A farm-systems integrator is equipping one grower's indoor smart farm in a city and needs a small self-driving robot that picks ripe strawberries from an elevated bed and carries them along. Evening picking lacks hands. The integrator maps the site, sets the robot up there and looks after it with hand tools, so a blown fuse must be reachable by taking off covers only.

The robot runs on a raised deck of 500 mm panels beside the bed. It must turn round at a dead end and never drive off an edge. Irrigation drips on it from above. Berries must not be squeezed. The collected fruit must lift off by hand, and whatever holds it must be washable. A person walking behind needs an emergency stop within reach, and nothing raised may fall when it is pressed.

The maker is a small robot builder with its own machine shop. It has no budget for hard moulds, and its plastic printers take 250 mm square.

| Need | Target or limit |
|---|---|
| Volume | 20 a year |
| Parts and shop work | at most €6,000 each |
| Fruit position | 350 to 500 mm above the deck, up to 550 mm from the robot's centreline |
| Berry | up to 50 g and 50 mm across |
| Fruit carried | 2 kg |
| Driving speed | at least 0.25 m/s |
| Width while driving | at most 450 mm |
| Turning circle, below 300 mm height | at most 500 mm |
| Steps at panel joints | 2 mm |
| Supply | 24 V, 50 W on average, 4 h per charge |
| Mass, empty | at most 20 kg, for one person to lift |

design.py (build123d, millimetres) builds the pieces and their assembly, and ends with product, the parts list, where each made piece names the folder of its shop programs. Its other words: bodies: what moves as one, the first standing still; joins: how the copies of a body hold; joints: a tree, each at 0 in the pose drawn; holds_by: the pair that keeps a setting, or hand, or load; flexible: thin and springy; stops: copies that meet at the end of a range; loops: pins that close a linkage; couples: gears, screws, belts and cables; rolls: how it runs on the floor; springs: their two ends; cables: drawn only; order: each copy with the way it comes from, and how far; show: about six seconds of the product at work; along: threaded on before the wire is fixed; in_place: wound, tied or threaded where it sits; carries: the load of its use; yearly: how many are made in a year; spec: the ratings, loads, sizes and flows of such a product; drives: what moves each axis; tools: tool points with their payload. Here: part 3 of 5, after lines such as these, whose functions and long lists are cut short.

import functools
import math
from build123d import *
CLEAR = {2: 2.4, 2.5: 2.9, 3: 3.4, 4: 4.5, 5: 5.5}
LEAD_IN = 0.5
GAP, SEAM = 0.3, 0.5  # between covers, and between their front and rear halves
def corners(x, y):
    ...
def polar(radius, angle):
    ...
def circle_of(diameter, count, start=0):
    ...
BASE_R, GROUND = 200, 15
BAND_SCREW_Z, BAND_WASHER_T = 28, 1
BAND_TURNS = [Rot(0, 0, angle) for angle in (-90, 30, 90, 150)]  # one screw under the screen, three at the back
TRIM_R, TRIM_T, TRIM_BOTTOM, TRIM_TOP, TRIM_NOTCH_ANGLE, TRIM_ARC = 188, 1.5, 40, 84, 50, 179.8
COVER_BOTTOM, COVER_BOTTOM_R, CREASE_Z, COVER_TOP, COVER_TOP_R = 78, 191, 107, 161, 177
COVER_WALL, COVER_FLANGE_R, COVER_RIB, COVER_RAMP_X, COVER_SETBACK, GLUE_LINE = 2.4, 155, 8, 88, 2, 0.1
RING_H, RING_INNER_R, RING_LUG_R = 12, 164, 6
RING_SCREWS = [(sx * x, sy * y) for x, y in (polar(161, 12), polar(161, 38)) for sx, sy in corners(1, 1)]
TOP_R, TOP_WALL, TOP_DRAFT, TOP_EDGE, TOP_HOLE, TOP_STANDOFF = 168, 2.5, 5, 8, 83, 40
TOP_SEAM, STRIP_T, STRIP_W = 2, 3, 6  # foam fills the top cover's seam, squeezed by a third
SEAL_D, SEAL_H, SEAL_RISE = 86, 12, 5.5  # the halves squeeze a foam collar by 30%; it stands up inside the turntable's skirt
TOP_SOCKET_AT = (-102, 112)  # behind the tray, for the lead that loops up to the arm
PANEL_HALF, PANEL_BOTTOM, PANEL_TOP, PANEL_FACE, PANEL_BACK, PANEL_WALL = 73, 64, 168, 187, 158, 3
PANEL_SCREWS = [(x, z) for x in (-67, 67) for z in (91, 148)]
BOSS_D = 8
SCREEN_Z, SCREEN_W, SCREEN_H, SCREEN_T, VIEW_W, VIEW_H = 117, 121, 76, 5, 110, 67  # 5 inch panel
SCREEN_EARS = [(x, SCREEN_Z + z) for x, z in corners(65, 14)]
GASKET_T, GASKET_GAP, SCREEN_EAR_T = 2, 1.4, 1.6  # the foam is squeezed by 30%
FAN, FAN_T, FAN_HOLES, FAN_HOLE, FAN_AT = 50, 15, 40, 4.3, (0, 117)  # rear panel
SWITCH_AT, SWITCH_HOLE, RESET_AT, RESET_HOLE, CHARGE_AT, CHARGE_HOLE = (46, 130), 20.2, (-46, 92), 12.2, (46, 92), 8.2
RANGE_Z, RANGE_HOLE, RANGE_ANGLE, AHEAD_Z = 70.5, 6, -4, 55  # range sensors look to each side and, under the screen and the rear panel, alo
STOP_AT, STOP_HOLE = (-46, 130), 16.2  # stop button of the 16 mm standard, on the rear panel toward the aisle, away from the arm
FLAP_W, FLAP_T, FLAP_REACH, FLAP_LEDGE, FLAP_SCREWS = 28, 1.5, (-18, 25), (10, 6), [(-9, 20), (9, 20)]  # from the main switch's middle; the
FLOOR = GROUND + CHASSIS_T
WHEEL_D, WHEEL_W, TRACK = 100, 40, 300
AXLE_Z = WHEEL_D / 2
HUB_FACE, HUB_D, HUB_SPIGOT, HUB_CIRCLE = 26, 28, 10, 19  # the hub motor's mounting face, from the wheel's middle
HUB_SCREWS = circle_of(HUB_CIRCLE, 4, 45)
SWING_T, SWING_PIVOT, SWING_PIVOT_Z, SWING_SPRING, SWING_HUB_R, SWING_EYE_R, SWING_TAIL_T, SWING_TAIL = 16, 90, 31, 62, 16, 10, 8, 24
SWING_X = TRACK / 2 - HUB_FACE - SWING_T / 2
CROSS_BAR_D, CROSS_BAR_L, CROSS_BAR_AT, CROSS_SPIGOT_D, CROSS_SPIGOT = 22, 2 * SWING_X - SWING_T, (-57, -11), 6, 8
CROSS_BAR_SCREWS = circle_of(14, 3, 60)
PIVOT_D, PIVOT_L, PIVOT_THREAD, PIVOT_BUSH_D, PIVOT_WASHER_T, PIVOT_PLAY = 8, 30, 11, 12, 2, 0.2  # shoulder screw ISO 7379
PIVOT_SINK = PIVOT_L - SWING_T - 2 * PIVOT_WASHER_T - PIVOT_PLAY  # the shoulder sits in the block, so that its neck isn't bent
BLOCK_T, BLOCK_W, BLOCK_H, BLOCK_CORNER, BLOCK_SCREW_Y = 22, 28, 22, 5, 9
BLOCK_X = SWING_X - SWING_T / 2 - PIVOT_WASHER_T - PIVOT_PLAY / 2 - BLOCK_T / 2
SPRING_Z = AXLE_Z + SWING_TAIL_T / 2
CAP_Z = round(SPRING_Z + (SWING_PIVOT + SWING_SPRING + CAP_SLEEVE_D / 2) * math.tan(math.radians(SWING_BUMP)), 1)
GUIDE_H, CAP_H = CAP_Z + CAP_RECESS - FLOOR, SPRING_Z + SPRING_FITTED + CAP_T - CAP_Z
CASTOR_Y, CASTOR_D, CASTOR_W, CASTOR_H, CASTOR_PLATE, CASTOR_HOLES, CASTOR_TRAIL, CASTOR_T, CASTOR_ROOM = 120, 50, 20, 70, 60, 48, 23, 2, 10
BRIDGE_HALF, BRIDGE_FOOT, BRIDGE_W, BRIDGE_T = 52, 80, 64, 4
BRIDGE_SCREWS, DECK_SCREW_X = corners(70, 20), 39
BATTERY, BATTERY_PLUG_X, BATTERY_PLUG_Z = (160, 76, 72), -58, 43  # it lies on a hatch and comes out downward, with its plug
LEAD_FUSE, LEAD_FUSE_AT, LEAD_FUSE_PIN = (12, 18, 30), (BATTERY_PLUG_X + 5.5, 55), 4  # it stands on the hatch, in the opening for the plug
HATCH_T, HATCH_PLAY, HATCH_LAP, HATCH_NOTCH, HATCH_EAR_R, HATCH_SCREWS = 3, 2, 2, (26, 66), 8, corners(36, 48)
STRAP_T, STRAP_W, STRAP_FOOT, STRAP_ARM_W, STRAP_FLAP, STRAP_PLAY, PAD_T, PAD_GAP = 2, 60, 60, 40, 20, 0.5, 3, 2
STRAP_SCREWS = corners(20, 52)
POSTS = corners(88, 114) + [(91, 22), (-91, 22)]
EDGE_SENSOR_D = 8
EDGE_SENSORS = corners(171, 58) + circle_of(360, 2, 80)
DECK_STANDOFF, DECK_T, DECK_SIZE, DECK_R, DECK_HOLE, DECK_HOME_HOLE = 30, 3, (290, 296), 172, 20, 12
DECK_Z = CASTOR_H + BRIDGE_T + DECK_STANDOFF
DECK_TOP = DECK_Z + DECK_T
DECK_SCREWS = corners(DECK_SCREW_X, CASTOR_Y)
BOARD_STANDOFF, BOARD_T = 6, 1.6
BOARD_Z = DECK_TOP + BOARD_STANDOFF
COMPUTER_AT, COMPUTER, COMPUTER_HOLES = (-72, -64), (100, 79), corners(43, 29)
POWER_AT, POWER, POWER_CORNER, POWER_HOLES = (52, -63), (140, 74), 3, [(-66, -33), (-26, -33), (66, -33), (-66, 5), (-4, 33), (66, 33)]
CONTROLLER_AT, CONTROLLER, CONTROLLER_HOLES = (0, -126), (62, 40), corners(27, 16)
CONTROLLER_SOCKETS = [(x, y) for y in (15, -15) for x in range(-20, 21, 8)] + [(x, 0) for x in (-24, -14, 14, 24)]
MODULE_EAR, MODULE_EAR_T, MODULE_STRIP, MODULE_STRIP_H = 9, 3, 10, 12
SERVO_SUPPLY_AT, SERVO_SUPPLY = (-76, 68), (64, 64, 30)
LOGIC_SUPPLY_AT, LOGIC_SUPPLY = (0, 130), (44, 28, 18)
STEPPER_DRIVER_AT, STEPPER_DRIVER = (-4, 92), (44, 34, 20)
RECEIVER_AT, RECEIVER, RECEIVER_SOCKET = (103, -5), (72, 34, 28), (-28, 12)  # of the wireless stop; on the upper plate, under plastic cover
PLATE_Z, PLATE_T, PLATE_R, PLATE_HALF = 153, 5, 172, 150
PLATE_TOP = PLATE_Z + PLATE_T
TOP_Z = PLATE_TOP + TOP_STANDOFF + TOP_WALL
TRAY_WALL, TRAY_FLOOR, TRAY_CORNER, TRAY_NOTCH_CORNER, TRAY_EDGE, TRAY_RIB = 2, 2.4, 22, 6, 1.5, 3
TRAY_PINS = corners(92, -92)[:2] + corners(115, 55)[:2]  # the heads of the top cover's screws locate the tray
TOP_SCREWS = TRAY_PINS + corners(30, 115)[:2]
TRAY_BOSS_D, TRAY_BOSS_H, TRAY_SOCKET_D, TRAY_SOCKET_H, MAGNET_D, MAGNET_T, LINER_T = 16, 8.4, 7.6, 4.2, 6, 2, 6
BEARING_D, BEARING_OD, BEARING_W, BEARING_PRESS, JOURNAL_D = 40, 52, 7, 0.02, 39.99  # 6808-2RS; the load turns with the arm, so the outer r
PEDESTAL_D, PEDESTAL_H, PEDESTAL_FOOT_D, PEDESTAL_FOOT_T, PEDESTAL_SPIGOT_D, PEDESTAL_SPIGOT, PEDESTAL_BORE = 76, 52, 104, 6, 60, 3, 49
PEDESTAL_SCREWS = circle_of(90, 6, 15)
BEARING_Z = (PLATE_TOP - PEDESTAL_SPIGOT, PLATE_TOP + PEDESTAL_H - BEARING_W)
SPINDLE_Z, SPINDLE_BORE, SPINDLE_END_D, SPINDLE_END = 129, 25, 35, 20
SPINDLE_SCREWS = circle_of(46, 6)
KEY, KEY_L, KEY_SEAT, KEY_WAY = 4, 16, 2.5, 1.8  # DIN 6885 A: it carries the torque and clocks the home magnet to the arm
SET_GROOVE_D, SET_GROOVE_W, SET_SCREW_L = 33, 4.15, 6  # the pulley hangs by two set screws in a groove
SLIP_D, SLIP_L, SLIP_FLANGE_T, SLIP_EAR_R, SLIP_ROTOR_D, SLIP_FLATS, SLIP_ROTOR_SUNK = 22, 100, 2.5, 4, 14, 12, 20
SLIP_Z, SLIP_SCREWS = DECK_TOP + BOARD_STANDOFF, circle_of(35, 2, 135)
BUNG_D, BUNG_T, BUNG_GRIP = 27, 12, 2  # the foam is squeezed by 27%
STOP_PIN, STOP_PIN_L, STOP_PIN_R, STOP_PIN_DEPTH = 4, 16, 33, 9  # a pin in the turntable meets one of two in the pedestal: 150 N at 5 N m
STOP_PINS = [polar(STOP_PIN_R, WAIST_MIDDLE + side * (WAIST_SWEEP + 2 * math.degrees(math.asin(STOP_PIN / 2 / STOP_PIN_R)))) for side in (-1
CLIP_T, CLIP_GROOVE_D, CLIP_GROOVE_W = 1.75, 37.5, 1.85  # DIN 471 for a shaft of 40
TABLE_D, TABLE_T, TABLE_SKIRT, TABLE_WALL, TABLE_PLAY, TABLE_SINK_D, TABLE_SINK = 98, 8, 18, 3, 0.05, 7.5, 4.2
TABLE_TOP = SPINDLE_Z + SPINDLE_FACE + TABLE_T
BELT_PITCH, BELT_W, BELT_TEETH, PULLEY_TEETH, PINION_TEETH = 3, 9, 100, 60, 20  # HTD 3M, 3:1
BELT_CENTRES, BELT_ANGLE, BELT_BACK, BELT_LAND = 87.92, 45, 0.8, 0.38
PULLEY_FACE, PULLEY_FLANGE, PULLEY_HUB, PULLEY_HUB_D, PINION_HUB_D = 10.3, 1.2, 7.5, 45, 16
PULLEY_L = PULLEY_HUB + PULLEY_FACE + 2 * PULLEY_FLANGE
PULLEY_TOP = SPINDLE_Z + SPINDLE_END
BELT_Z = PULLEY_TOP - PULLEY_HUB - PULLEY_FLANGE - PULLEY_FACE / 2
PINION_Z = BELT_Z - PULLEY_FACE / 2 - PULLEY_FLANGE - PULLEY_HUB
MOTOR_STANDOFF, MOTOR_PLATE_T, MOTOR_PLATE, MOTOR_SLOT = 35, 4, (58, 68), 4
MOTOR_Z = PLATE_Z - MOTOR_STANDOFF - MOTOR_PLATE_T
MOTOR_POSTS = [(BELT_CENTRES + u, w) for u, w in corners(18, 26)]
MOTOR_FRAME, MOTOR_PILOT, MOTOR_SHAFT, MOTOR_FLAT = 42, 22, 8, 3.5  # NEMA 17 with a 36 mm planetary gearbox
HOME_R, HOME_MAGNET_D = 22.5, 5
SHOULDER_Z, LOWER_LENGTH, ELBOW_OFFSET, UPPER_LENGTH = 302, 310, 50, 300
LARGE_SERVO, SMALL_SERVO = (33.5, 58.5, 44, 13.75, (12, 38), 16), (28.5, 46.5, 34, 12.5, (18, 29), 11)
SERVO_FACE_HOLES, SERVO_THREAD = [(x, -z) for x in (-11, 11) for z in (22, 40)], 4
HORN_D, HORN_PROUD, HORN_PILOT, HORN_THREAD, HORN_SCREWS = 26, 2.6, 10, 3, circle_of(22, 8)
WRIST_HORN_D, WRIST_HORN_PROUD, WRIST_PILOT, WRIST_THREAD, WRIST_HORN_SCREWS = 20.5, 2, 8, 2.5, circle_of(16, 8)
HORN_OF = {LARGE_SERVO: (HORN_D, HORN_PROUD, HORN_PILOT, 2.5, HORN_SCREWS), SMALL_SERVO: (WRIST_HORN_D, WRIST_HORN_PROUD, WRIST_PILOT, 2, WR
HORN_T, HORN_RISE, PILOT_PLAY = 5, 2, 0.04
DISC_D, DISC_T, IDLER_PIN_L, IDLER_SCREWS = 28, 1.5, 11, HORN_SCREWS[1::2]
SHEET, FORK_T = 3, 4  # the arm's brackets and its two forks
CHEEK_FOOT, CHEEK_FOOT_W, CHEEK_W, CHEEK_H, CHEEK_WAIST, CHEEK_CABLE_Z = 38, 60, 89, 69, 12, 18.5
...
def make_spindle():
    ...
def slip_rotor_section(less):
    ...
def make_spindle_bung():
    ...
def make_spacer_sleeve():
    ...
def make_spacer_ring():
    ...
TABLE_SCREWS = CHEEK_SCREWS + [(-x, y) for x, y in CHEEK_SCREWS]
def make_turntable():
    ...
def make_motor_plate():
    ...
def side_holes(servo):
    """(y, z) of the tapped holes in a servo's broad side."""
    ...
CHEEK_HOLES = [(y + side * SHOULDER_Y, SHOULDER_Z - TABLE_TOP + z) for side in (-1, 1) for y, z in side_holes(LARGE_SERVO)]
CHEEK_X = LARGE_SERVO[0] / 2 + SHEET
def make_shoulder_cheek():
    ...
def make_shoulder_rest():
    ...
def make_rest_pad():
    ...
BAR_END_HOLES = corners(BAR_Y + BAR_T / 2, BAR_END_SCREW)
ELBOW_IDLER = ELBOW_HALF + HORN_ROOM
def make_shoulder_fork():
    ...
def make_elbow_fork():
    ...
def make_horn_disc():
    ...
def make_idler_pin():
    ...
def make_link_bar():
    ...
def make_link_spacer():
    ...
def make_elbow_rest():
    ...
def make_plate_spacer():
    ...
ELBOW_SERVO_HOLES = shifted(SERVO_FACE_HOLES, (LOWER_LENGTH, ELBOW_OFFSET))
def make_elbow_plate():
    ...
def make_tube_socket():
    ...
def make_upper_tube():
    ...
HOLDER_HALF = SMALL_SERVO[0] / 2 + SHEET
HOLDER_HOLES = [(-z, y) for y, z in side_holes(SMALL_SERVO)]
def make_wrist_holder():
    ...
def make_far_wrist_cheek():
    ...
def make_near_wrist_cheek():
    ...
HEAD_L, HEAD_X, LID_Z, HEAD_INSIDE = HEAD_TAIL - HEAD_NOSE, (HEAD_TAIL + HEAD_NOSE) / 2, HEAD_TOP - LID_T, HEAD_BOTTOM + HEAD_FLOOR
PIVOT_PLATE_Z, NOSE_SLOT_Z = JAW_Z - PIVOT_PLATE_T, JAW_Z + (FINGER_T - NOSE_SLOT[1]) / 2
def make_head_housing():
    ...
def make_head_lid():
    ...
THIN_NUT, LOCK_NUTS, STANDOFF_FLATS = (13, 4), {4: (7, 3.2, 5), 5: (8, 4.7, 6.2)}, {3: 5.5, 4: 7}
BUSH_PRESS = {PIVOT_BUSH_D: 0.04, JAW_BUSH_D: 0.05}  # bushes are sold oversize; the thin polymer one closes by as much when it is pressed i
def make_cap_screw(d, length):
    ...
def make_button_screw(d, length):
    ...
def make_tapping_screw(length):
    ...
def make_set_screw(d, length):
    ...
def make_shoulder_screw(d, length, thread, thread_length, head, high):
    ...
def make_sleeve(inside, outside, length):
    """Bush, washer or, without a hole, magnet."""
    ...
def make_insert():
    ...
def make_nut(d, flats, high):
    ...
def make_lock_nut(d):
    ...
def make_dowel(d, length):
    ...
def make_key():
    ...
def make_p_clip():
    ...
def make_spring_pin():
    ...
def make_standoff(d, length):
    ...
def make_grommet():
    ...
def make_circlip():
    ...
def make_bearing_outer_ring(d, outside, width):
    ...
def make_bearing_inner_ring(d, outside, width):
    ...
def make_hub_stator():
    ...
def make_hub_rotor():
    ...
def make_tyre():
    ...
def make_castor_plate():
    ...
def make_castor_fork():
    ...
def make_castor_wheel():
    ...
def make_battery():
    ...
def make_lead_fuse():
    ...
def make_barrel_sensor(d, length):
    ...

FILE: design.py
def make_range_sensor():
    with BuildPart() as sensor:  # its face is curved like the trim band
        with Locations((TRIM_R, 0, RANGE_Z)):
            Box(11, 18, 12, align=(Align.MAX, Align.CENTER, Align.CENTER))
        Cylinder(TRIM_R - TRIM_T - GLUE_LINE, TRIM_TOP, align=ON, mode=Mode.INTERSECT)
        with Locations(at(TRIM_R - LEAD_IN, 0, RANGE_Z, RIGHT)):
            Cylinder(RANGE_HOLE / 2 - GAP, 2 * TRIM_T, align=UNDER)
    return sensor.part


def bought_board(size, screws, blocks):
    """A circuit board with its larger parts as blocks (x, y, width, depth, height)."""
    with BuildPart() as board:
        with BuildSketch():
            RectangleRounded(*size, 2)
            holes(screws, 3.2)
        extrude(amount=BOARD_T)
        for x, y, *block in blocks:
            with Locations((x, y, BOARD_T)):
                Box(*block, align=ON)
    return board.part


def make_computer():
    sockets = [(x, -31, 14, 17, 15) for x in (-26, -9, 8)] + [(27, -33, 9, 13, 11)]
    with BuildPart() as computer:
        add(bought_board(COMPUTER, COMPUTER_HOLES, sockets + [(0, 8, 70, 45, 8), (0, 36, 52, 5, 8)]))
        with Locations((0, 8, BOARD_T + 8)):  # heat sink with its fan
            Box(58, 40, 18, align=ON)
        with Locations((0, 8, BOARD_T + 26)):
            bore(34, 7)
            Cylinder(8, 7, align=UNDER)
            with PolarLocations(12, 7):
                Box(9, 1.2, 7, align=UNDER)
    return computer.part


def make_controller():
    return bought_board(CONTROLLER, CONTROLLER_HOLES, [(x, y, 7, 6, 7) for x, y in CONTROLLER_SOCKETS] + [(0, 0, 12, 12, 1.5)])


def make_head_board():
    return bought_board(HEAD_BOARD, HEAD_BOARD_SCREWS, [(0, 0, 7, 7, 1.2), (-9, 7, 5, 12, 5), (9, -7, 5, 12, 5)])


def make_stop_receiver():
    with BuildPart() as receiver:  # a case with two ears and a keyed socket toward -y
        with BuildSketch():
            RectangleRounded(RECEIVER[0] + 2 * MODULE_EAR, 14, 3)
            holes(ears(RECEIVER), CLEAR[3])
        extrude(amount=MODULE_EAR_T)
        Box(*RECEIVER, align=ON)
        with Locations(at(RECEIVER_SOCKET[0], -RECEIVER[1] / 2, RECEIVER_SOCKET[1], FRONT)):
            Box(12, 8, 8, align=UNDER, mode=Mode.SUBTRACT)
    return receiver.part


def make_module(size):
    """A potted converter or driver with fins, two ears and a terminal strip toward -y."""
    with BuildPart() as module:
        with BuildSketch():
            RectangleRounded(size[0] + 2 * MODULE_EAR, 14, 3)
            holes(ears(size), CLEAR[3])
        extrude(amount=MODULE_EAR_T)
        Box(*size, align=ON)
        with Locations((0, 0, size[2])):
            with GridLocations(7, 0, int(size[0] / 7) - 1, 1):
                Box(3.5, size[1], size[2] / 4, align=UNDER, mode=Mode.SUBTRACT)
        with Locations((0, (MODULE_STRIP - size[1]) / 2, MODULE_STRIP_H)):
            Box(size[0], MODULE_STRIP, size[2], align=ON, mode=Mode.SUBTRACT)
        with Locations(*places(terminals(size), MODULE_STRIP_H)):
            Box(6, 6, 4, align=UNDER, mode=Mode.SUBTRACT)
    return module.part


GEARBOX_D, GEARBOX_L, STEPPER_L, ENCODER_L, MOTOR_SHAFT_L, MOTOR_THREAD = 36, 28, 40, 18, 22, 7
STEPPER_SCREWS = circle_of(28, 4)


def make_stepper():
    with BuildPart() as stepper:
        with BuildSketch(Plane.XY.offset(-GEARBOX_L)) as frame:
            Rectangle(MOTOR_FRAME, MOTOR_FRAME)
            chamfer(frame.vertices(), 4)
        extrude(amount=-STEPPER_L)
        with Locations((0, 0, -GEARBOX_L - STEPPER_L)):
            Cylinder(MOTOR_FRAME / 2 - 2, ENCODER_L, align=UNDER)
        Cylinder(GEARBOX_D / 2, GEARBOX_L, align=UNDER)
        Cylinder(MOTOR_PILOT / 2, 2, align=ON)
        Cylinder(MOTOR_SHAFT / 2 + 0.03, GEARBOX_L, mode=Mode.SUBTRACT)
        with Locations(*STEPPER_SCREWS):
            bore(3, MOTOR_THREAD)
    return stepper.part


def make_stepper_shaft():
    with BuildPart() as shaft:
        with Locations((0, 0, MOTOR_SHAFT_L)):
            Cylinder(MOTOR_SHAFT / 2, MOTOR_SHAFT_L + GEARBOX_L / 2 - 0.1, align=UNDER)
        chamfer(shaft.edges().group_by(Axis.Z)[-1], LEAD_IN)
        with Locations((MOTOR_FLAT, 0, 6)):
            Box(2, MOTOR_SHAFT, MOTOR_SHAFT_L, align=(Align.MIN, Align.CENTER, Align.MIN), mode=Mode.SUBTRACT)
    return shaft.part


def pitch_radius(teeth):
    return teeth * BELT_PITCH / (2 * math.pi)


def make_pulley(teeth, shaft, hub, screws):
    """HTD 3M pulley: the hub's end lies on z = 0, the teeth above it."""
    tip = pitch_radius(teeth) - BELT_LAND
    with BuildSketch() as groove:
        Polygon((0.3, 1), (-1.28, 0.92), (-1.28, -0.92), (0.3, -1), align=None)
        fillet(groove.vertices().sort_by(Axis.X)[:2], 0.88)
    with BuildPart() as pulley:
        with BuildSketch(Plane.XY.offset(PULLEY_HUB + PULLEY_FLANGE)):
            Circle(tip)
            with PolarLocations(tip, teeth):
                add(groove.sketch, mode=Mode.SUBTRACT)
        extrude(amount=PULLEY_FACE)
        with Locations((0, 0, PULLEY_HUB), (0, 0, PULLEY_L - PULLEY_FLANGE)):
            Cylinder(tip + 2, PULLEY_FLANGE, align=ON)
        Cylinder(hub / 2, PULLEY_HUB, align=ON)
        Hole(shaft / 2 + 0.01)
        with Locations(*[Rot(0, 0, turn) * at(hub / 2, 0, PULLEY_HUB / 2, RIGHT) for turn in screws]):
            bore(4, hub / 2)
    return pulley.part


def make_waist_pulley():
    with BuildPart() as pulley:
        add(make_pulley(PULLEY_TEETH, SPINDLE_END_D, PULLEY_HUB_D, (180, 270)))
        with Locations((HOME_R, 0, PULLEY_L)):  # pocket for the home magnet
            bore(HOME_MAGNET_D + GLUE_LINE, MAGNET_T)
        Box(SPINDLE_END_D / 2 + KEY_WAY, KEY + 0.02, PULLEY_L, rotation=(0, 0, BELT_ANGLE), align=(Align.MIN, Align.CENTER, Align.MIN), mode=Mode.SUBTRACT)
    return pulley.part


def belt_point(s, out):
    """The point that lies s along the belt from the far side of the large pulley, and out beyond its pitch line."""
    if s > BELT_TEETH * BELT_PITCH / 2:
        x, y = belt_point(BELT_TEETH * BELT_PITCH - s, out)
        return x, -y
    large, small = pitch_radius(PULLEY_TEETH), pitch_radius(PINION_TEETH)
    lean = math.asin((large - small) / BELT_CENTRES)
    wrap, to_go = large * (math.pi / 2 + lean), BELT_TEETH * BELT_PITCH / 2 - s
    if s < wrap:
        return polar(large + out, 180 - math.degrees(s / large))
    if to_go < small * (math.pi / 2 - lean):
        x, y = polar(small + out, math.degrees(to_go / small))
        return BELT_CENTRES + x, y
    return (large + out) * math.sin(lean) + (s - wrap) * math.cos(lean), (large + out) * math.cos(lean) - (s - wrap) * math.sin(lean)


def make_belt():
    tooth = [(-1.05, 0), (-0.85, 0.55), (-0.35, 1.15), (0.35, 1.15), (0.85, 0.55), (1.05, 0)]
    length = BELT_TEETH * BELT_PITCH
    back = tangent_outline([(0, 0, pitch_radius(PULLEY_TEETH) + BELT_BACK), (BELT_CENTRES, 0, pitch_radius(PINION_TEETH) + BELT_BACK)])
    with BuildPart() as belt:
        with BuildSketch():
            add(back)
            Polygon(*[belt_point((k * BELT_PITCH + along) % length, -BELT_LAND - deep) for k in range(BELT_TEETH) for along, deep in tooth][::-1], align=None, mode=Mode.SUBTRACT)
        extrude(amount=BELT_W / 2, both=True)
    return belt.part


def make_slip_ring_housing():
    flange = tangent_outline([(*SLIP_SCREWS[0], SLIP_EAR_R), (0, 0, SLIP_D / 2), (*SLIP_SCREWS[1], SLIP_EAR_R), (0, 0, SLIP_D / 2)])
    with BuildPart() as housing:
        with BuildSketch():
            add(flange)
            holes(SLIP_SCREWS, CLEAR[3])
        extrude(amount=SLIP_FLANGE_T)
        Cylinder(SLIP_D / 2, SLIP_L, align=ON)
        chamfer(housing.edges().group_by(Axis.Z)[-1], 2 * LEAD_IN)
        with Locations((0, 0, SLIP_L)):
            bore(SLIP_ROTOR_D + 0.06, SLIP_ROTOR_SUNK + 0.1)
    return housing.part


def make_slip_ring_rotor():
    with BuildPart() as rotor:  # it leaves its housing at z = 0
        Cylinder(SLIP_ROTOR_D / 2, SLIP_ROTOR_SUNK, align=UNDER)
        extrude(slip_rotor_section(0), amount=SPINDLE_TOP - SLIP_Z - SLIP_L)
        chamfer(rotor.edges().group_by(Axis.Z)[-1], LEAD_IN)
    return rotor.part


def make_screen():
    with BuildPart() as screen:  # the glass lies on z = 0, the driver board behind it
        Box(SCREEN_W, SCREEN_H, SCREEN_T, align=ON)
        with BuildSketch(Plane.XY.offset(SCREEN_T)):
            Rectangle(SCREEN_W, SCREEN_H)
            with GridLocations(0, SCREEN_EARS[0][1] - SCREEN_EARS[-1][1], 1, 2):
                SlotCenterToCenter(2 * SCREEN_EARS[0][0], BOSS_D)
            holes([(x, z - SCREEN_Z) for x, z in SCREEN_EARS], 3.2)
        extrude(amount=SCREEN_EAR_T)
        with Locations((-20, 0, SCREEN_T), (10, 0, SCREEN_T)):  # sockets for video and touch
            Box(15, 11, 8, align=ON)
    return screen.part


def make_fan():
    with BuildPart() as fan:
        with BuildSketch():
            RectangleRounded(FAN, FAN, 4)
            holes([(0, 0)], FAN - 3)
            holes(corners(FAN_HOLES / 2, FAN_HOLES / 2), FAN_HOLE)
        extrude(amount=FAN_T)
        with Locations((0, 0, FAN_T)):
            Cylinder(11, FAN_T - 2, align=UNDER)
            for turn in (0, 90):
                Box(FAN - 2, 3, 2, rotation=(0, 0, turn), align=UNDER)
        with Locations((0, 0, FAN_T / 2 - 1)):
            with PolarLocations(16, 7):
                Box(12, 1, 10, rotation=(40, 0, 0))
    return fan.part


def make_panel_switch(hole, collar, depth, knob):
    """Round switch or socket: the collar seats on z = 0. A knob under 0 is a socket's mouth."""
    with BuildPart() as switch:
        Cylinder(collar / 2, 2, align=ON)
        chamfer(switch.edges().group_by(Axis.Z)[-1], LEAD_IN)
        Cylinder(hole / 2, depth, align=UNDER)
        with Locations((0, 0, 2)):
            Cylinder(0.35 * hole, abs(knob), align=ON if knob > 0 else UNDER, mode=Mode.ADD if knob > 0 else Mode.SUBTRACT)
        with Locations((-hole / 4, 0, -depth), (hole / 4, 0, -depth)):  # tabs
            Box(0.8, hole / 4, 5, align=UNDER)
    return switch.part


STOP_D, STOP_COLLAR, STOP_COLLAR_H, STOP_HEAD_H, STOP_RISE, STOP_TRAVEL, STOP_NECK, STOP_DEPTH, STOP_NUT_H = 16, 20, 5, 14, 27, 4, 9.5, 28, 4
STOP_HEAD, STOP_STEM, STOP_TAB, STOP_PANEL = 30, 13, 6, 2


def make_stop_body():
    with BuildPart() as body:
        Cylinder(STOP_COLLAR / 2, STOP_COLLAR_H, align=ON)
        fillet(body.edges().group_by(Axis.Z)[-1], 1.2)
        Cylinder(STOP_D / 2, STOP_NECK, align=UNDER)
        with Locations((0, 0, STOP_COLLAR_H)):
            bore(STOP_STEM + GAP, STOP_TRAVEL + 1)
    return body.part


def make_stop_head():
    with BuildPart() as head:
        with Locations((0, 0, STOP_RISE)):
            Cylinder(STOP_HEAD / 2, STOP_HEAD_H, align=UNDER)
            fillet(head.edges().group_by(Axis.Z)[-1], STOP_HEAD_H / 2)
            Cylinder(STOP_STEM / 2, STOP_RISE - STOP_COLLAR_H + 0.8, align=UNDER)
    return head.part


def make_stop_nut():
    with BuildPart() as nut:
        with BuildSketch(Plane.XY.offset(-STOP_PANEL)):
            Circle(STOP_COLLAR / 2)
            holes([(0, 0)], STOP_D)
            holes(circle_of(STOP_COLLAR, 12), 2)
        extrude(amount=-STOP_NUT_H)
    return nut.part


def make_stop_contacts():
    with BuildPart() as contacts:
        with Locations((0, 0, -STOP_NECK)):
            Box(STOP_COLLAR, STOP_COLLAR, 6, align=UNDER)
            with GridLocations(8.8, 0, 2, 1):
                Box(8.5, 17.8, STOP_DEPTH - STOP_NECK, align=UNDER)
        with Locations(*places(corners(4.4, 6.7), -STOP_DEPTH)):  # solder tabs
            Box(2.8, 0.5, STOP_TAB, align=UNDER)
    return contacts.part


# ---- Bought units of the arm and the head
def servo_threads(servo):
    """The places of the tapped holes in a smart servo's case."""
    sides = [at(way * servo[0] / 2, y, z, (way, 0, 0)) for way in (-1, 1) for y, z in side_holes(servo)]
    return sides + [at(x, way * servo[2] / 2, z, (0, way, 0)) for way in (-1, 1) for x, z in SERVO_FACE_HOLES if servo == LARGE_SERVO]


@functools.cache
def make_servo_case(servo):
    width, height, depth, nose = servo[:4]
    horn, proud, pilot = HORN_OF[servo][:3]
    with BuildPart() as case:  # the axis is y, the horn looks to -y, the body hangs down
        with BuildSketch(Plane.XZ) as outline:
            with Locations((0, nose)):
                Rectangle(width, height, align=(Align.CENTER, Align.MAX))
            chamfer(outline.vertices().group_by(Axis.Y)[-1], 4)
            chamfer(outline.vertices().group_by(Axis.Y)[0], 1.5)
            holes([(0, 0)], pilot + 3.1)
        extrude(amount=depth / 2, both=True)
        for way in (-1, 1):
            with Locations(at(0, way * depth / 2, 0, (0, way, 0))):
                bore(horn + 0.2, HORN_T - proud + 0.1)
            with BuildSketch(Plane.XZ.offset(way * depth / 6)):  # seams between the three shells
                with Locations((0, nose - height / 2)):
                    Rectangle(width + 1, height + 1)
                    Rectangle(width - 0.6, height - 0.6, mode=Mode.SUBTRACT)
            extrude(amount=0.2, both=True, mode=Mode.SUBTRACT)
        with Locations(*servo_threads(servo)):
            bore(2.5, SERVO_THREAD)
        sockets = [at(x, 0, nose - height, DOWN) for x in (-7, 7)] if servo == LARGE_SERVO else [at(0, way * depth / 2, -24, (0, way, 0)) for way in (-1, 1)]
        with Locations(*sockets):  # two keyed bus sockets
            Box(6, 11, 5, align=UNDER, mode=Mode.SUBTRACT)
    return case.part


def horn_threads(servo, idler):
    return [at(x, way * (servo[2] / 2 + HORN_OF[servo][1]), z, (0, way, 0)) for way in (-1, 1)[:1 + idler] for x, z in HORN_OF[servo][4]]

@functools.cache
def make_servo_output(servo, idler):
    horn, proud, pilot, thread = HORN_OF[servo][:4]
    half = servo[2] / 2 + proud
    with BuildPart() as output:
        with Locations(at(0, -half, 0, FRONT)):
            Cylinder(pilot / 2 + 1.5, 2 * half - (0 if idler else HORN_T + 1), align=UNDER)
            Cylinder(horn / 2, HORN_T, align=UNDER)
            Cylinder((pilot - PILOT_PLAY) / 2, HORN_RISE, align=ON)
        chamfer(output.edges().group_by(Axis.Y)[0], GAP)
        if idler:
            with Locations(at(0, half, 0, BACK)):
                Cylinder(horn / 2, HORN_T, align=UNDER)
                bore(pilot, HORN_T)
        with Locations(*horn_threads(servo, idler)):
            bore(thread, HORN_T - 1)
    return output.part


JAW_HORN_T, JAW_HORN_PROUD, JAW_SERVO_THREAD = 5, JAW_Z + JAW_PLAY + FINGER_T - CRANK_T - HEAD_INSIDE - JAW_SERVO[2], 6


def make_jaw_servo():
    with BuildPart() as case:  # it stands on z = 0, the axis is z
        with BuildSketch():
            with Locations((JAW_SERVO[0] / 2 - JAW_SERVO_NOSE, 0)):
                RectangleRounded(*JAW_SERVO[:2], 2)
        extrude(amount=JAW_SERVO[2])
        with Locations((0, 0, JAW_SERVO[2])):
            bore(JAW_HORN_D + 0.2, JAW_HORN_T - JAW_HORN_PROUD + 0.1)
            bore(6.1, JAW_SERVO[2] / 2)
        with Locations(*[at(x, y, 0, DOWN) for x, y in JAW_SERVO_SCREWS]):
            bore(2, JAW_SERVO_THREAD)
        with Locations(*[at(x, JAW_SERVO[1] / 2, 9, BACK) for x in (6, 17)]):  # bus sockets
            Box(9, 5, 4, align=UNDER, mode=Mode.SUBTRACT)
    return case.part


def make_jaw_horn():
    with BuildPart() as horn:  # its face lies on z = 0
        Cylinder(JAW_HORN_D / 2, JAW_HORN_T, align=UNDER)
        Cylinder(3, JAW_SERVO[2] / 2, align=UNDER)
        with Locations(*JAW_HORN_SCREWS):
            bore(2, JAW_HORN_T)
    return horn.part


USB_TONGUE, USB_GRIP, USB_DEPTH, USB_BODY = (3, 8), 0.04, 6, (7, 12, 13)


def make_camera():
    with BuildPart() as camera:  # its back lies on x = 0, and it looks to -x
        with BuildSketch(Plane.YZ):
            RectangleRounded(CAMERA, CAMERA, 6)
        extrude(amount=-CAMERA_DEPTH)
        with Locations(*[at(-CAMERA_DEPTH, y, 0, LEFT) for y in (-9, 9)]):  # the stereo pair
            bore(11, 1)
            bore(5, 2)
        with Locations(*[at(0, side * CAMERA_SCREW_Y, 0, RIGHT) for side in (-1, 1)]):
            bore(3, 4)
        with Locations(at(CAMERA_PLUG_X - CAMERA_X, -CAMERA / 2, 0, FRONT)):
            Box(*USB_TONGUE, USB_DEPTH, align=UNDER, mode=Mode.SUBTRACT)
    return camera.part


def make_camera_plug():
    with BuildPart() as plug:  # angled USB plug; its lead leaves toward +x and up
        with BuildSketch():
            RectangleRounded(*USB_BODY[:2], 2)
        extrude(amount=USB_BODY[2])
        Box(USB_TONGUE[0] + USB_GRIP, USB_TONGUE[1] + USB_GRIP, USB_DEPTH, align=UNDER)
        with Locations(Pos(0, 0, USB_BODY[2] - 4) * Rot(0, 0, 30) * Rot(0, 90, 0)):
            Cylinder(3, 12, align=ON)
    return plug.part


TAIL_SOCKET_L, TAIL_PLUG_L = 9, 26


def make_tail_socket():
    with BuildPart() as socket:
        Cylinder(5, 3, align=ON)
        Cylinder(PLUG_THREAD / 2, TAIL_SOCKET_L, align=UNDER)
        with Locations((0, 0, 3)):
            bore(6, 6)
    return socket.part


def make_tail_plug():
    with BuildPart() as plug:
        add(turned([(0, -5), (3, -5), (3, 0), (4.8, 0), (4.8, 8), (4.2, 8), (4.2, 18), (2.8, TAIL_PLUG_L), (0, TAIL_PLUG_L)]))
    return plug.part


def make_lamp():
    with BuildPart() as lamp:
        with Locations((0, 0, 1)):
            Cylinder(LAMP_D / 2, LAMP_L - 1, align=ON)
        fillet(lamp.edges().group_by(Axis.Z)[-1], LAMP_D / 2 - 0.15)
        Cylinder(2.9, 1, align=ON)
        with GridLocations(2.5, 0, 2, 1):
            Box(0.5, 0.5, 4, align=UNDER)
    return lamp.part


def cable_tie(held, head):
    """A strap round the discs (x, y, radius), with its head at y = head."""
    outside, inside = (tangent_outline([(x, y, r + grow) for x, y, r in held]) for grow in (1, 0))
    with BuildPart() as tie:
        with BuildSketch():
            add(outside)
            with Locations((0, head)):
                Rectangle(4.5, 4)
            add(inside, mode=Mode.SUBTRACT)
        extrude(amount=1.8, both=True)
    return tie.part


def make_cable_tie():
    return cable_tie([(0, 0, TUBE_D / 2)] + [(y, -z, CAMERA_LEAD_D / 2 + 0.4) for y, z in TIE_LEADS], TUBE_D / 2 + 2)


def make_link_tie():
    bars = [(y, z, 0) for y, z in corners(BAR_Y + BAR_T, BAR_H / 2)]
    leads = [(y, z, CAMERA_LEAD_D / 2 + 0.4) for y, z in LINK_LEADS]
    return cable_tie([*bars[1:3], *leads[:2], bars[3], bars[0], leads[2]], BAR_H / 2 + 4.5)


# ---- Where the copies stand
SIDES = (-1, 1)  # left and right, or near and far
WHEELS = [at(side * TRACK / 2, 0, AXLE_Z, (side, 0, 0)) for side in SIDES]
PIVOTS = [at(side * (BLOCK_X + BLOCK_T / 2), -SWING_PIVOT, SWING_PIVOT_Z, (side, 0, 0)) for side in SIDES]
CROSS_BAR = at(0, CROSS_BAR_AT[0], AXLE_Z + CROSS_BAR_AT[1], RIGHT)
GUIDES = [(side * SWING_X, SWING_SPRING) for side in SIDES]
BRIDGES = [(0, side * CASTOR_Y) for side in SIDES]
CASTORS = [Pos(x, y, CASTOR_H) * Rot(0, 0, -90) for x, y in BRIDGES]
SHOULDER_SERVOS = [Pos(0, 0, SHOULDER_Z) * turn * Pos(0, -SHOULDER_Y, 0) for turn in HALVES]
ELBOW_SERVO, WRIST_SERVO = LOWER * Pos(LOWER_LENGTH, 0, ELBOW_OFFSET), UPPER * Pos(-UPPER_LENGTH, 0, 0) * Rot(0, -90, 0)
DISCS = [LOWER * at(0, side * (SHOULDER_HALF + FORK_T), 0, (0, side, 0)) for side in SIDES] + [UPPER * at(0, -ELBOW_HALF - FORK_T, 0, FRONT)]
IDLER_PIN = UPPER * at(0, ELBOW_IDLER + FORK_T, 0, BACK)
SOCKETS = [UPPER * at(-ELBOW_FORK - FORK_T, 0, 0, LEFT) * Rot(0, 0, 90), UPPER * at(HOLDER_WEB + SHEET - UPPER_LENGTH, 0, 0, RIGHT) * Rot(0, 0, 90)]
FINGERS = [HEAD * Pos(FINGER_PIVOT[0], -FINGER_PIVOT[1], FINGER_TOP) * Rot(180, 0, 0), HEAD * Pos(*FINGER_PIVOT, FINGER_TOP - FINGER_T)]
JAW_LINKS = [HEAD * Pos(TAIL_PIN[0], side * TAIL_PIN[1], FINGER_TOP + JAW_PLAY + JAW_LINK_T / 2 + level * (JAW_LINK_T + JAW_PLAY)) * Rot(0, 0, -side * math.degrees(math.asin(TAIL_PIN[1] / JAW_LINK))) * Rot(180 * level, 0, 0)
             for side, level in zip(SIDES, (1, 0))]
CRANK_BEARING = HEAD * Pos(*JAW_AXIS, JAW_Z + PIVOT_PLATE_RISE - CRANK_BEARING_W)
JAW_CRANK = HEAD * Pos(*JAW_AXIS, FINGER_TOP - CRANK_T) * Rot(0, 0, CRANK_ANGLE)
LINK_PIN_L, LINK_PIN_THREAD, FINGER_PIVOT_THREAD = 3.5, 3.5, 7
LINK_PINS = [(TAIL_PIN[0], -TAIL_PIN[1]), TAIL_PIN, (CRANK_PIN_X, 0)]
FINGER_PIVOTS = [(FINGER_PIVOT[0], side * FINGER_PIVOT[1]) for side in SIDES]
JAW_TIP = (HEAD * Pos(FINGER_PIVOT[0] - FINGER_L + JAW_PAD_L / 2 + 1, 0, FINGER_TOP)).position
REAR = Rot(0, 0, 180)
STOP, REAR_SWITCH, REAR_RESET, REAR_CHARGE = (REAR * at(x, -PANEL_FACE, z, FRONT) for x, z in (STOP_AT, SWITCH_AT, RESET_AT, CHARGE_AT))
RANGE_SENSORS = [turn * place for place in (Rot(0, 0, RANGE_ANGLE), Pos(0, 0, AHEAD_Z - RANGE_Z) * Rot(0, 0, -90)) for turn in HALVES]
TOP_SOCKET = Pos(*TOP_SOCKET_AT, TOP_Z)
WAIST_PULLEY, PINION = BELT * Pos(0, 0, PULLEY_TOP) * Rot(180, 0, 0), BELT * Pos(BELT_CENTRES, 0, PINION_Z)
HOME_SENSOR_L, EDGE_SENSOR_L, FRUIT_SENSOR_L, WASHER_T = 20, 32, 14, 0.8
HOME_SENSOR_Z = PULLEY_TOP - PULLEY_L - 1.5

if __name__ == "__main__":
    assembly = Compound(children=[
        Pos(0, 0, GROUND) * make_chassis(),  # Chassis-1
        *[Pos(side * BLOCK_X, -SWING_PIVOT, FLOOR) * turn * make_pivot_block() for side, turn in zip(SIDES, HALVES[::-1])],  # Pivot block
        *[p * make_button_screw(5, 12) for p in places([(side * BLOCK_X, -SWING_PIVOT + way * BLOCK_SCREW_Y) for side in SIDES for way in SIDES] + GUIDES + POSTS, GROUND, DOWN)],  # Chassis screw
        *[Pos(side * SWING_X, 0, AXLE_Z) * make_swing_arm() for side in SIDES],  # Swing arm
        CROSS_BAR * make_cross_bar(),  # Cross bar-1
        *[p * make_cap_screw(4, 25) for side in SIDES for p in places(CROSS_BAR_SCREWS, side * (CROSS_BAR_L / 2 + SWING_T), (0, 0, side), CROSS_BAR)],  # Cross bar screw
        *[p * Pos(0, 0, PIVOT_WASHER_T + PIVOT_PLAY / 2) * make_sleeve(PIVOT_D + 0.04, PIVOT_BUSH_D + BUSH_PRESS[PIVOT_BUSH_D], SWING_T) for p in PIVOTS],  # Swing bush
        *[p * Pos(0, 0, z) * make_sleeve(PIVOT_D + 0.2, 2 * PIVOT_D, PIVOT_WASHER_T) for p in PIVOTS for z in (0, PIVOT_WASHER_T + SWING_T + PIVOT_PLAY)],  # Swing washer
        *[p * Pos(0, 0, -PIVOT_SINK) * make_shoulder_screw(PIVOT_D - 0.02, PIVOT_L, 6, PIVOT_THREAD, 13, 5.5) for p in PIVOTS],  # Swing pivot
        *[p * make_hub_stator() for p in WHEELS],  # Hub stator
        *[p * make_hub_rotor() for p in WHEELS],  # Hub rotor
        *[p * make_tyre() for p in WHEELS],  # Tyre
        *[p * make_cap_screw(3, 25) for wheel in WHEELS for p in places(HUB_SCREWS, -HUB_FACE - SWING_T, DOWN, wheel)],  # Hub screw
        *[p * make_spring_guide() for p in places(GUIDES, FLOOR)],  # Spring guide
        *[p * make_wheel_spring() for p in places(GUIDES, SPRING_Z)],  # Wheel spring
        *[p * make_spring_cap() for p in places(GUIDES, CAP_Z)],  # Spring cap
        *[p * make_cap_screw(4, 30) for p in places(GUIDES, CAP_Z + CAP_H)],  # Spring cap screw
        *[p * make_castor_bridge() for p in places(BRIDGES, FLOOR)],  # Castor bridge
        *[p * make_castor_plate() for p in CASTORS],  # Castor plate
        *[p * make_castor_fork() for p in CASTORS],  # Castor fork
        *[p * make_castor_wheel() for p in CASTORS],  # Castor wheel
        *[p * make_button_screw(5, 16) for castor in CASTORS for p in places(corners(CASTOR_HOLES / 2, CASTOR_HOLES / 2), -CASTOR_T, DOWN, castor)],  # Castor screw
        *[p * make_lock_nut(5) for castor in CASTORS for p in places(corners(CASTOR_HOLES / 2, CASTOR_HOLES / 2), BRIDGE_T, UP, castor)],  # Castor nut
        *[p * make_cap_screw(4, 8) for bridge in BRIDGES for p in places(shifted(BRIDGE_SCREWS, bridge), FLOOR + BRIDGE_T)],  # Bridge screw
        *[p * make_barrel_sensor(EDGE_SENSOR_D, EDGE_SENSOR_L) for p in places(EDGE_SENSORS, GROUND - 1, DOWN)],  # Edge sensor
        *[p * make_nut(EDGE_SENSOR_D, *THIN_NUT) for p in places(EDGE_SENSORS, FLOOR)],  # Edge sensor nut
        Pos(0, 0, GROUND - HATCH_T) * make_battery_hatch(),  # Battery hatch-1
        *[p * make_button_screw(4, 8) for p in places(HATCH_SCREWS, GROUND - HATCH_T, DOWN)],  # Hatch screw
        Pos(0, 0, GROUND) * make_battery(),  # Battery-1
        Pos(*LEAD_FUSE_AT, GROUND) * make_lead_fuse(),  # Lead fuse-1
        Pos(0, 0, GROUND + BATTERY[2] + PAD_GAP - PAD_T) * make_battery_pad(),  # Battery pad-1
        Pos(0, 0, FLOOR) * make_battery_strap(),  # Battery strap-1
        *[p * make_cap_screw(4, 6) for p in places(STRAP_SCREWS, FLOOR + STRAP_T)],  # Strap screw
        *[p * make_post() for p in places(POSTS, FLOOR)],  # Post
        *[p * make_standoff(4, DECK_STANDOFF) for p in places(DECK_SCREWS, DECK_Z - DECK_STANDOFF)],  # Deck standoff
        Pos(0, 0, DECK_Z) * make_deck(),  # Deck-1
        *[p * make_button_screw(4, 10) for p in places(DECK_SCREWS, DECK_TOP)],  # Deck screw
        *[p * make_standoff(3, BOARD_STANDOFF) for p in places(BOARD_HOLES, DECK_TOP)],  # Board standoff
        Pos(*COMPUTER_AT, BOARD_Z) * REAR * make_computer(),  # Computer-1
        Pos(*POWER_AT, BOARD_Z) * make_power_board(),  # Power board-1
        Pos(*CONTROLLER_AT, BOARD_Z) * make_controller(),  # Base controller-1
        *[p * make_button_screw(3, 6) for p in places(BOARD_HOLES, BOARD_Z + BOARD_T)],  # Board screw
        Pos(*SERVO_SUPPLY_AT, DECK_TOP) * make_module(SERVO_SUPPLY),  # Servo converter-1
        Pos(*LOGIC_SUPPLY_AT, DECK_TOP) * make_module(LOGIC_SUPPLY),  # Logic converter-1
        Pos(*STEPPER_DRIVER_AT, DECK_TOP) * make_module(STEPPER_DRIVER),  # Stepper driver-1
        *[p * make_cap_screw(3, 8) for p in places(MODULE_HOLES, DECK_TOP + MODULE_EAR_T)],  # Module screw
        *[p * make_standoff(3, BOARD_STANDOFF) for p in places(SLIP_SCREWS, DECK_TOP)],  # Slip ring standoff
        Pos(0, 0, SLIP_Z) * make_slip_ring_housing(),  # Slip ring housing-1
        Pos(0, 0, SLIP_Z + SLIP_L) * make_slip_ring_rotor(),  # Slip ring rotor-1
        *[p * make_button_screw(3, 6) for p in places(SLIP_SCREWS, SLIP_Z + SLIP_FLANGE_T)],  # Slip ring screw
        *[p * make_p_clip() for p in P_CLIPS],  # Cable clip
        *[p * make_button_screw(4, 6) for p in P_CLIP_SCREWS],  # Clip screw

        Pos(0, 0, PLATE_Z) * make_upper_plate(),  # Upper plate-1
        *[p * make_button_screw(5, 12) for p in places(POSTS, PLATE_TOP)],  # Post screw
        Pos(0, 0, PLATE_TOP) * make_pedestal(),  # Pedestal-1
        *[p * make_cap_screw(5, 12) for p in places(PEDESTAL_SCREWS, PLATE_TOP + PEDESTAL_FOOT_T)],  # Pedestal screw
        *[p * make_dowel(STOP_PIN, STOP_PIN_L) for p in places(STOP_PINS, PLATE_TOP + PEDESTAL_H - STOP_PIN_DEPTH) + [Pos(STOP_PIN_R, 0, TABLE_TOP - STOP_PIN_L)]],  # Stop pin
        Pos(0, 0, TOP_Z + SEAL_RISE - SEAL_H) * make_pedestal_seal(),  # Pedestal seal-1
        *[Pos(0, 0, z) * make_bearing_outer_ring(BEARING_D, BEARING_OD, BEARING_W) for z in BEARING_Z],  # Bearing outer ring
        *[Pos(0, 0, z) * make_bearing_inner_ring(BEARING_D, BEARING_OD, BEARING_W) for z in BEARING_Z],  # Bearing inner ring
        Pos(0, 0, BEARING_Z[0] + BEARING_W) * make_spacer_sleeve(),  # Spacer sleeve-1
        Pos(0, 0, SPINDLE_Z) * make_spindle(),  # Spindle-1
        Pos(0, 0, SPINDLE_TOP - BUNG_T) * make_spindle_bung(),  # Spindle bung-1
        Pos(0, 0, SPINDLE_Z) * KEY_PLACE * make_key(),  # Pulley key-1
        Pos(0, 0, SPINDLE_Z + CLIP_Z) * make_spacer_ring(),  # Spacer ring-1
        Pos(0, 0, SPINDLE_Z + CLIP_Z - (CLIP_GROOVE_W + CLIP_T) / 2) * make_circlip(),  # Circlip-1
        WAIST_PULLEY * make_waist_pulley(),  # Waist pulley-1
        *[WAIST_PULLEY * Rot(0, 0, turn) * at(SET_GROOVE_D / 2 + SET_SCREW_L, 0, PULLEY_HUB / 2, RIGHT) * make_set_screw(4, SET_SCREW_L) for turn in (180, 270)],  # Pulley set screw
        WAIST_PULLEY * Pos(HOME_R, 0, PULLEY_L - MAGNET_T) * make_sleeve(0, HOME_MAGNET_D, MAGNET_T),  # Home magnet-1
        *[p * make_standoff(4, MOTOR_STANDOFF) for p in places(MOTOR_POSTS, MOTOR_Z + MOTOR_PLATE_T, UP, BELT)],  # Motor standoff
        BELT * Pos(0, 0, MOTOR_Z) * make_motor_plate(),  # Motor plate-1
        *[p * make_sleeve(4.3, 9, WASHER_T) for p in places(MOTOR_POSTS, PLATE_TOP, UP, BELT)],  # Tension washer
        *[p * make_cap_screw(4, 12) for p in places(MOTOR_POSTS, PLATE_TOP + WASHER_T, UP, BELT)],  # Tension screw
        Pos(*RECEIVER_AT, PLATE_TOP) * make_stop_receiver(),  # Stop receiver-1
        *[p * make_cap_screw(3, 8) for p in places(shifted(ears(RECEIVER), RECEIVER_AT), PLATE_TOP + MODULE_EAR_T)],  # Receiver screw
        Pos(*MOTOR_AT, MOTOR_Z) * make_stepper(),  # Stepper-1
        BELT * Pos(BELT_CENTRES, 0, MOTOR_Z) * make_stepper_shaft(),  # Stepper shaft-1
        *[p * make_cap_screw(3, 10) for p in places(shifted(STEPPER_SCREWS, MOTOR_AT), MOTOR_Z + MOTOR_PLATE_T)],  # Stepper screw
        PINION * make_pulley(PINION_TEETH, MOTOR_SHAFT, PINION_HUB_D, (0,)),  # Pinion-1
        PINION * at(MOTOR_FLAT + 4, 0, PULLEY_HUB / 2, RIGHT) * make_set_screw(4, 4),  # Pinion set screw-1
        BELT * Pos(0, 0, BELT_Z) * make_belt(),  # Belt-1
        BELT * Pos(HOME_R, 0, HOME_SENSOR_Z) * make_barrel_sensor(8, HOME_SENSOR_L),  # Home sensor-1
        BELT * Pos(HOME_R, 0, MOTOR_Z + MOTOR_PLATE_T) * make_nut(8, *THIN_NUT),  # Home sensor nut-1

        make_bottom_band(),  # Bottom band-1
        *[turn * BAND_SCREW * make_sleeve(4.2, 8, BAND_WASHER_T) for turn in BAND_TURNS],  # Band washer
        *[turn * BAND_SCREW * Pos(0, 0, BAND_WASHER_T) * make_button_screw(4, 8) for turn in BAND_TURNS],  # Band screw
        *[turn * make_trim_band() for turn in HALVES],  # Trim band
        *[p * make_range_sensor() for p in RANGE_SENSORS],  # Range sensor
        *[turn * make_right_cover() for turn in HALVES],  # Right cover
        *[turn * make_left_cover() for turn in HALVES],  # Left cover
        make_screen_surround(),  # Screen surround-1
        at(0, PANEL_INSIDE, SCREEN_Z, BACK) * make_screen_gasket(),  # Screen gasket-1
        at(0, PANEL_INSIDE + GASKET_GAP, SCREEN_Z, BACK) * make_screen(),  # Screen-1
        *[at(x, SCREEN_EAR_Y, z, BACK) * make_insert() for x, z in SCREEN_EARS],  # Screen insert
        *[at(x, SCREEN_EAR_Y + SCREEN_EAR_T, z, BACK) * make_button_screw(3, 6) for x, z in SCREEN_EARS],  # Screen screw
        REAR * make_rear_panel(),  # Rear panel-1
        *[turn * at(x, -PANEL_BACK, z, BACK) * make_insert() for turn in HALVES for x, z in PANEL_SCREWS],  # Panel insert
        *[turn * at(x, PANEL_WALL - PANEL_BACK, z, BACK) * make_button_screw(3, 8) for turn in HALVES for x, z in PANEL_SCREWS],  # Panel screw
        REAR * at(FAN_AT[0], PANEL_INSIDE, FAN_AT[1], BACK) * make_fan(),  # Fan-1
        *[REAR * at(x, -PANEL_FACE, z, FRONT) * make_button_screw(4, 25) for x, z in FAN_SCREWS],  # Fan screw
        *[REAR * at(x, PANEL_INSIDE + FAN_T, z, BACK) * make_lock_nut(4) for x, z in FAN_SCREWS],  # Fan nut
        REAR_SWITCH * make_panel_switch(20, 23, 16, 3),  # Main switch-1
        REAR_SWITCH * Pos(0, 0, FLAP_LEDGE[1]) * make_switch_flap(),  # Switch flap-1
        *[p * make_tapping_screw(6.5) for p in places(FLAP_SCREWS, FLAP_LEDGE[1] + FLAP_T, UP, REAR_SWITCH)],  # Flap screw
        REAR_RESET * make_panel_switch(12, 14, 16, 1.5),  # Reset button-1
        REAR_CHARGE * make_panel_switch(8, 10, 10, -9),  # Charge socket-1
        REAR_SWITCH * Pos(0, 0, -PANEL_WALL - 4) * make_nut(20, 24, 4),  # Main switch nut-1
        REAR_RESET * Pos(0, 0, -PANEL_WALL - 2) * make_nut(12, 14, 2),  # Reset nut-1
        REAR_CHARGE * Pos(0, 0, -PANEL_WALL - 2) * make_nut(8, 10, 2),  # Charge nut-1
        *[Pos(0, 0, COVER_TOP - GASKET_GAP) * turn * make_brow_seal() for turn in HALVES],  # Brow seal
        *[Pos(0, 0, COVER_TOP) * turn * make_top_ring() for turn in HALVES],  # Top ring
        *[Pos(0, 0, COVER_TOP + RING_H) * turn * make_rim_gasket() for turn in HALVES],  # Rim gasket
        *[p * make_button_screw(3, 20) for p in places(RING_SCREWS, COVER_TOP + RING_H)],  # Ring screw
        *[p * make_standoff(4, TOP_STANDOFF) for p in places(TOP_SCREWS, PLATE_TOP)],  # Top standoff
        make_front_top_cover(),  # Front top cover-1
        make_rear_top_cover(),  # Rear top cover-1
        *[Pos(0, (STRIP_T - TOP_SEAM) / 2, 0) * turn * at(0, STRIP_T / 2, 0, FRONT) * make_seam_strip() for turn in HALVES],  # Seam strip
        TOP_SOCKET * make_tail_socket(),  # Top socket-1
        TOP_SOCKET * at(0, 0, -TOP_WALL, DOWN) * make_nut(PLUG_THREAD, 10, 2),  # Top nut-1
        TOP_SOCKET * Pos(0, 0, 3) * make_tail_plug(),  # Top plug-1
        *[p * make_cap_screw(4, 10) for p in places(TOP_SCREWS, TOP_Z)],  # Top screw
        STOP * make_stop_body(),  # Stop button body-1
        STOP * make_stop_head(),  # Stop button head-1
        STOP * Pos(0, 0, STOP_PANEL - PANEL_WALL) * make_stop_nut(),  # Stop button nut-1
        STOP * make_stop_contacts(),  # Stop button contacts-1
        *[Pos(0, 0, TOP_Z) * Rot(0, 0, turn) * make_tray_front() for turn in (0, -90)],  # Tray front
        Pos(0, 0, TOP_Z) * make_tray_right(),  # Tray right-1
        Pos(0, 0, TOP_Z) * make_tray_left(),  # Tray left-1
        *[p * make_sleeve(0, MAGNET_D, MAGNET_T) for p in places(TRAY_PINS, TOP_Z + TRAY_SOCKET_H)],  # Tray magnet
        Pos(0, 0, TOP_Z + TRAY_FLOOR) * make_tray_liner(),  # Tray liner-1

        Pos(0, 0, TABLE_TOP - TABLE_T) * make_turntable(),  # Turntable-1
        *[p * make_cap_screw(4, 10) for p in places(SPINDLE_SCREWS, TABLE_TOP - TABLE_SINK)],  # Turntable screw
        *[Pos(0, 0, TABLE_TOP) * turn * make_shoulder_cheek() for turn in HALVES],  # Shoulder cheek
        Pos(0, 0, TABLE_TOP) * make_shoulder_rest(),  # Shoulder rest-1
        *[p * make_rest_pad() for p in (SHOULDER_SEAT, LOWER * ELBOW_SEAT)],  # Rest pad
        *[p * make_cap_screw(4, 12) for p in places(TABLE_SCREWS[:2], TABLE_TOP + 2 * SHEET) + places(TABLE_SCREWS[2:], TABLE_TOP + SHEET)],  # Cheek screw

        at(-CHEEK_X, 0, TABLE_TOP + CHEEK_CABLE_Z, LEFT) * make_grommet(),  # Grommet-1
        *[p * make_servo_case(LARGE_SERVO) for p in SHOULDER_SERVOS],  # Shoulder servo
        *[Pos(0, 0, TABLE_TOP) * turn * at(CHEEK_X, y, z, RIGHT) * make_cap_screw(2.5, 6) for turn in HALVES for y, z in CHEEK_HOLES],  # Shoulder servo screw
        *[LOWER * turn * Pos(0, -SHOULDER_Y, 0) * make_servo_output(LARGE_SERVO, False) for turn in HALVES],  # Shoulder horn
        LOWER * make_shoulder_fork(),  # Shoulder fork-1
        *[p * make_horn_disc() for p in DISCS],  # Horn disc
        *[p * make_cap_screw(2.5, 8) for disc in DISCS for p in places(HORN_SCREWS, DISC_T, UP, disc)],  # Horn screw
        IDLER_PIN * make_idler_pin(),  # Idler pin-1
        *[p * make_cap_screw(2.5, 6) for p in places(IDLER_SCREWS, DISC_T, UP, IDLER_PIN)],  # Idler screw
        *[HEAD * at(x, side * (WRIST_HALF + SHEET), z, (0, side, 0)) * make_cap_screw(2, 5) for side in SIDES for x, z in WRIST_HORN_SCREWS],  # Wrist horn screw
        *[LOWER * at(0, side * BAR_Y, 0, (0, side, 0)) * make_link_bar() for side in SIDES],  # Link bar
        *[LOWER * at(SHOULDER_FORK, y, z, LEFT) * make_cap_screw(4, 12) for y, z in BAR_END_HOLES],  # Bar end screw
        *[LOWER * Pos(u, 0, 0) * make_link_spacer() for u in SPACERS],  # Link spacer
        LOWER * make_elbow_rest(),  # Elbow rest-1
        *[LOWER * at(u, side * (BAR_Y + BAR_T - BAR_RECESS_DEPTH), 0, (0, side, 0)) * make_tapping_screw(13) for side in SIDES for u in (*SPACERS, REST_SCREW)],  # Spacer screw
        LOWER * at(LINK_TIE, 0, 0, RIGHT) * make_link_tie(),  # Link tie-1
        *[LOWER * at(0, y, 0, FRONT) * make_elbow_plate() for y in (-BAR_Y - BAR_T, BAR_Y + BAR_T + SHEET)],  # Elbow plate
        *[LOWER * at(u, side * (BAR_Y + BAR_T + SHEET), 0, (0, side, 0)) * make_button_screw(4, 12) for side in SIDES for u in BAR_SCREWS],  # Elbow plate screw
        LOWER * at(PLATE_SPACER_AT[0], BAR_Y + BAR_T, PLATE_SPACER_AT[1], FRONT) * make_plate_spacer(),  # Plate spacer-1
        *[LOWER * at(PLATE_SPACER_AT[0], side * (BAR_Y + BAR_T + SHEET), PLATE_SPACER_AT[1], (0, side, 0)) * make_button_screw(4, 10) for side in SIDES],  # Plate spacer screw
        ELBOW_SERVO * make_servo_case(LARGE_SERVO),  # Elbow servo-1
        *[LOWER * at(u, side * (BAR_Y + BAR_T + SHEET), v, (0, side, 0)) * make_cap_screw(2.5, 6) for side in SIDES for u, v in ELBOW_SERVO_HOLES],  # Elbow servo screw
        UPPER * make_servo_output(LARGE_SERVO, True),  # Elbow horn-1
        UPPER * REAR * make_elbow_fork(),  # Elbow fork-1
        *[p * make_tube_socket() for p in SOCKETS],  # Tube socket
        *[p * make_cap_screw(3, 8) for socket, web in zip(SOCKETS, (FORK_T, SHEET)) for p in places(SOCKET_SCREWS, -web, DOWN, socket)],  # Socket screw
        SOCKETS[0] * Pos(0, 0, SOCKET_FLOOR) * make_upper_tube(),  # Upper tube-1
        *[p * at(0, 0, SOCKET_PIN, BACK) * make_spring_pin() for p in SOCKETS],  # Cross pin
        *[UPPER * at(-s, 0, 0, LEFT) * make_cable_tie() for s in TIES],  # Cable tie
        UPPER * Pos(-UPPER_LENGTH, 0, 0) * make_wrist_holder(),  # Wrist holder-1
        WRIST_SERVO * make_servo_case(SMALL_SERVO),  # Wrist servo-1
        *[p * make_cap_screw(2.5, 6) for p in places(shifted(HOLDER_HOLES, (-UPPER_LENGTH, 0)), HOLDER_HALF, UP, UPPER)],  # Wrist servo screw
        HEAD * make_servo_output(SMALL_SERVO, True),  # Wrist horn-1
        HEAD * make_near_wrist_cheek(),  # Near wrist cheek-1
        HEAD * make_far_wrist_cheek(),  # Far wrist cheek-1
        *[p * make_cap_screw(3, 8) for p in places(WRIST_SCREWS, HEAD_TOP + SHEET, UP, HEAD)],  # Wrist cheek screw

        HEAD * make_head_housing(),  # Head housing-1
        HEAD * make_head_lid(),  # Head lid-1
        *[p * make_insert() for p in places(WRIST_SCREWS, HEAD_TOP, UP, HEAD)],  # Lid insert
        *[p * make_insert() for p in places(LID_SCREWS, LID_Z, UP, HEAD) + places(PIVOT_PLATE_SCREWS, PIVOT_PLATE_Z, UP, HEAD)],  # Housing insert
        *[p * make_button_screw(3, 8) for p in places(LID_SCREWS, HEAD_TOP, UP, HEAD)],  # Lid screw
        HEAD * Pos(CAMERA_X, 0, CAMERA_Z) * make_camera(),  # Camera-1
        *[HEAD * at(CAMERA_X + HOOD_BACK, side * CAMERA_SCREW_Y, CAMERA_Z, RIGHT) * make_button_screw(3, 6) for side in SIDES],  # Camera screw
        HEAD * at(CAMERA_PLUG_X, -CAMERA / 2, CAMERA_Z, FRONT) * make_camera_plug(),  # Camera plug-1
        *[HEAD * at(HEAD_NOSE + LAMP_L, side * LAMP_Y, NOSE_Z, LEFT) * make_lamp() for side in SIDES],  # Lamp
        HEAD * at(HEAD_NOSE, 0, NOSE_Z, LEFT) * make_barrel_sensor(FRUIT_SENSOR_D, FRUIT_SENSOR_L),  # Fruit sensor-1
        HEAD * Pos(HEAD_BOARD_X, 0, HEAD_INSIDE + HEAD_BOARD_BOSS) * make_head_board(),  # Head board-1
        *[p * make_tapping_screw(6.5) for p in places(shifted(HEAD_BOARD_SCREWS, (HEAD_BOARD_X, 0)), HEAD_INSIDE + HEAD_BOARD_BOSS + BOARD_T, UP, HEAD)],  # Head board screw
        *[HEAD * at(HEAD_TAIL, y, z, RIGHT) * make_tail_socket() for y, z in TAIL_PLUGS],  # Tail socket
        *[HEAD * at(HEAD_TAIL - HEAD_WALL, y, z, LEFT) * make_nut(PLUG_THREAD, 10, 2) for y, z in TAIL_PLUGS],  # Tail nut
        *[HEAD * at(HEAD_TAIL + 3, y, z, RIGHT) * make_tail_plug() for y, z in TAIL_PLUGS],  # Tail plug
        HEAD * Pos(*JAW_AXIS, HEAD_INSIDE) * make_jaw_servo(),  # Jaw servo-1
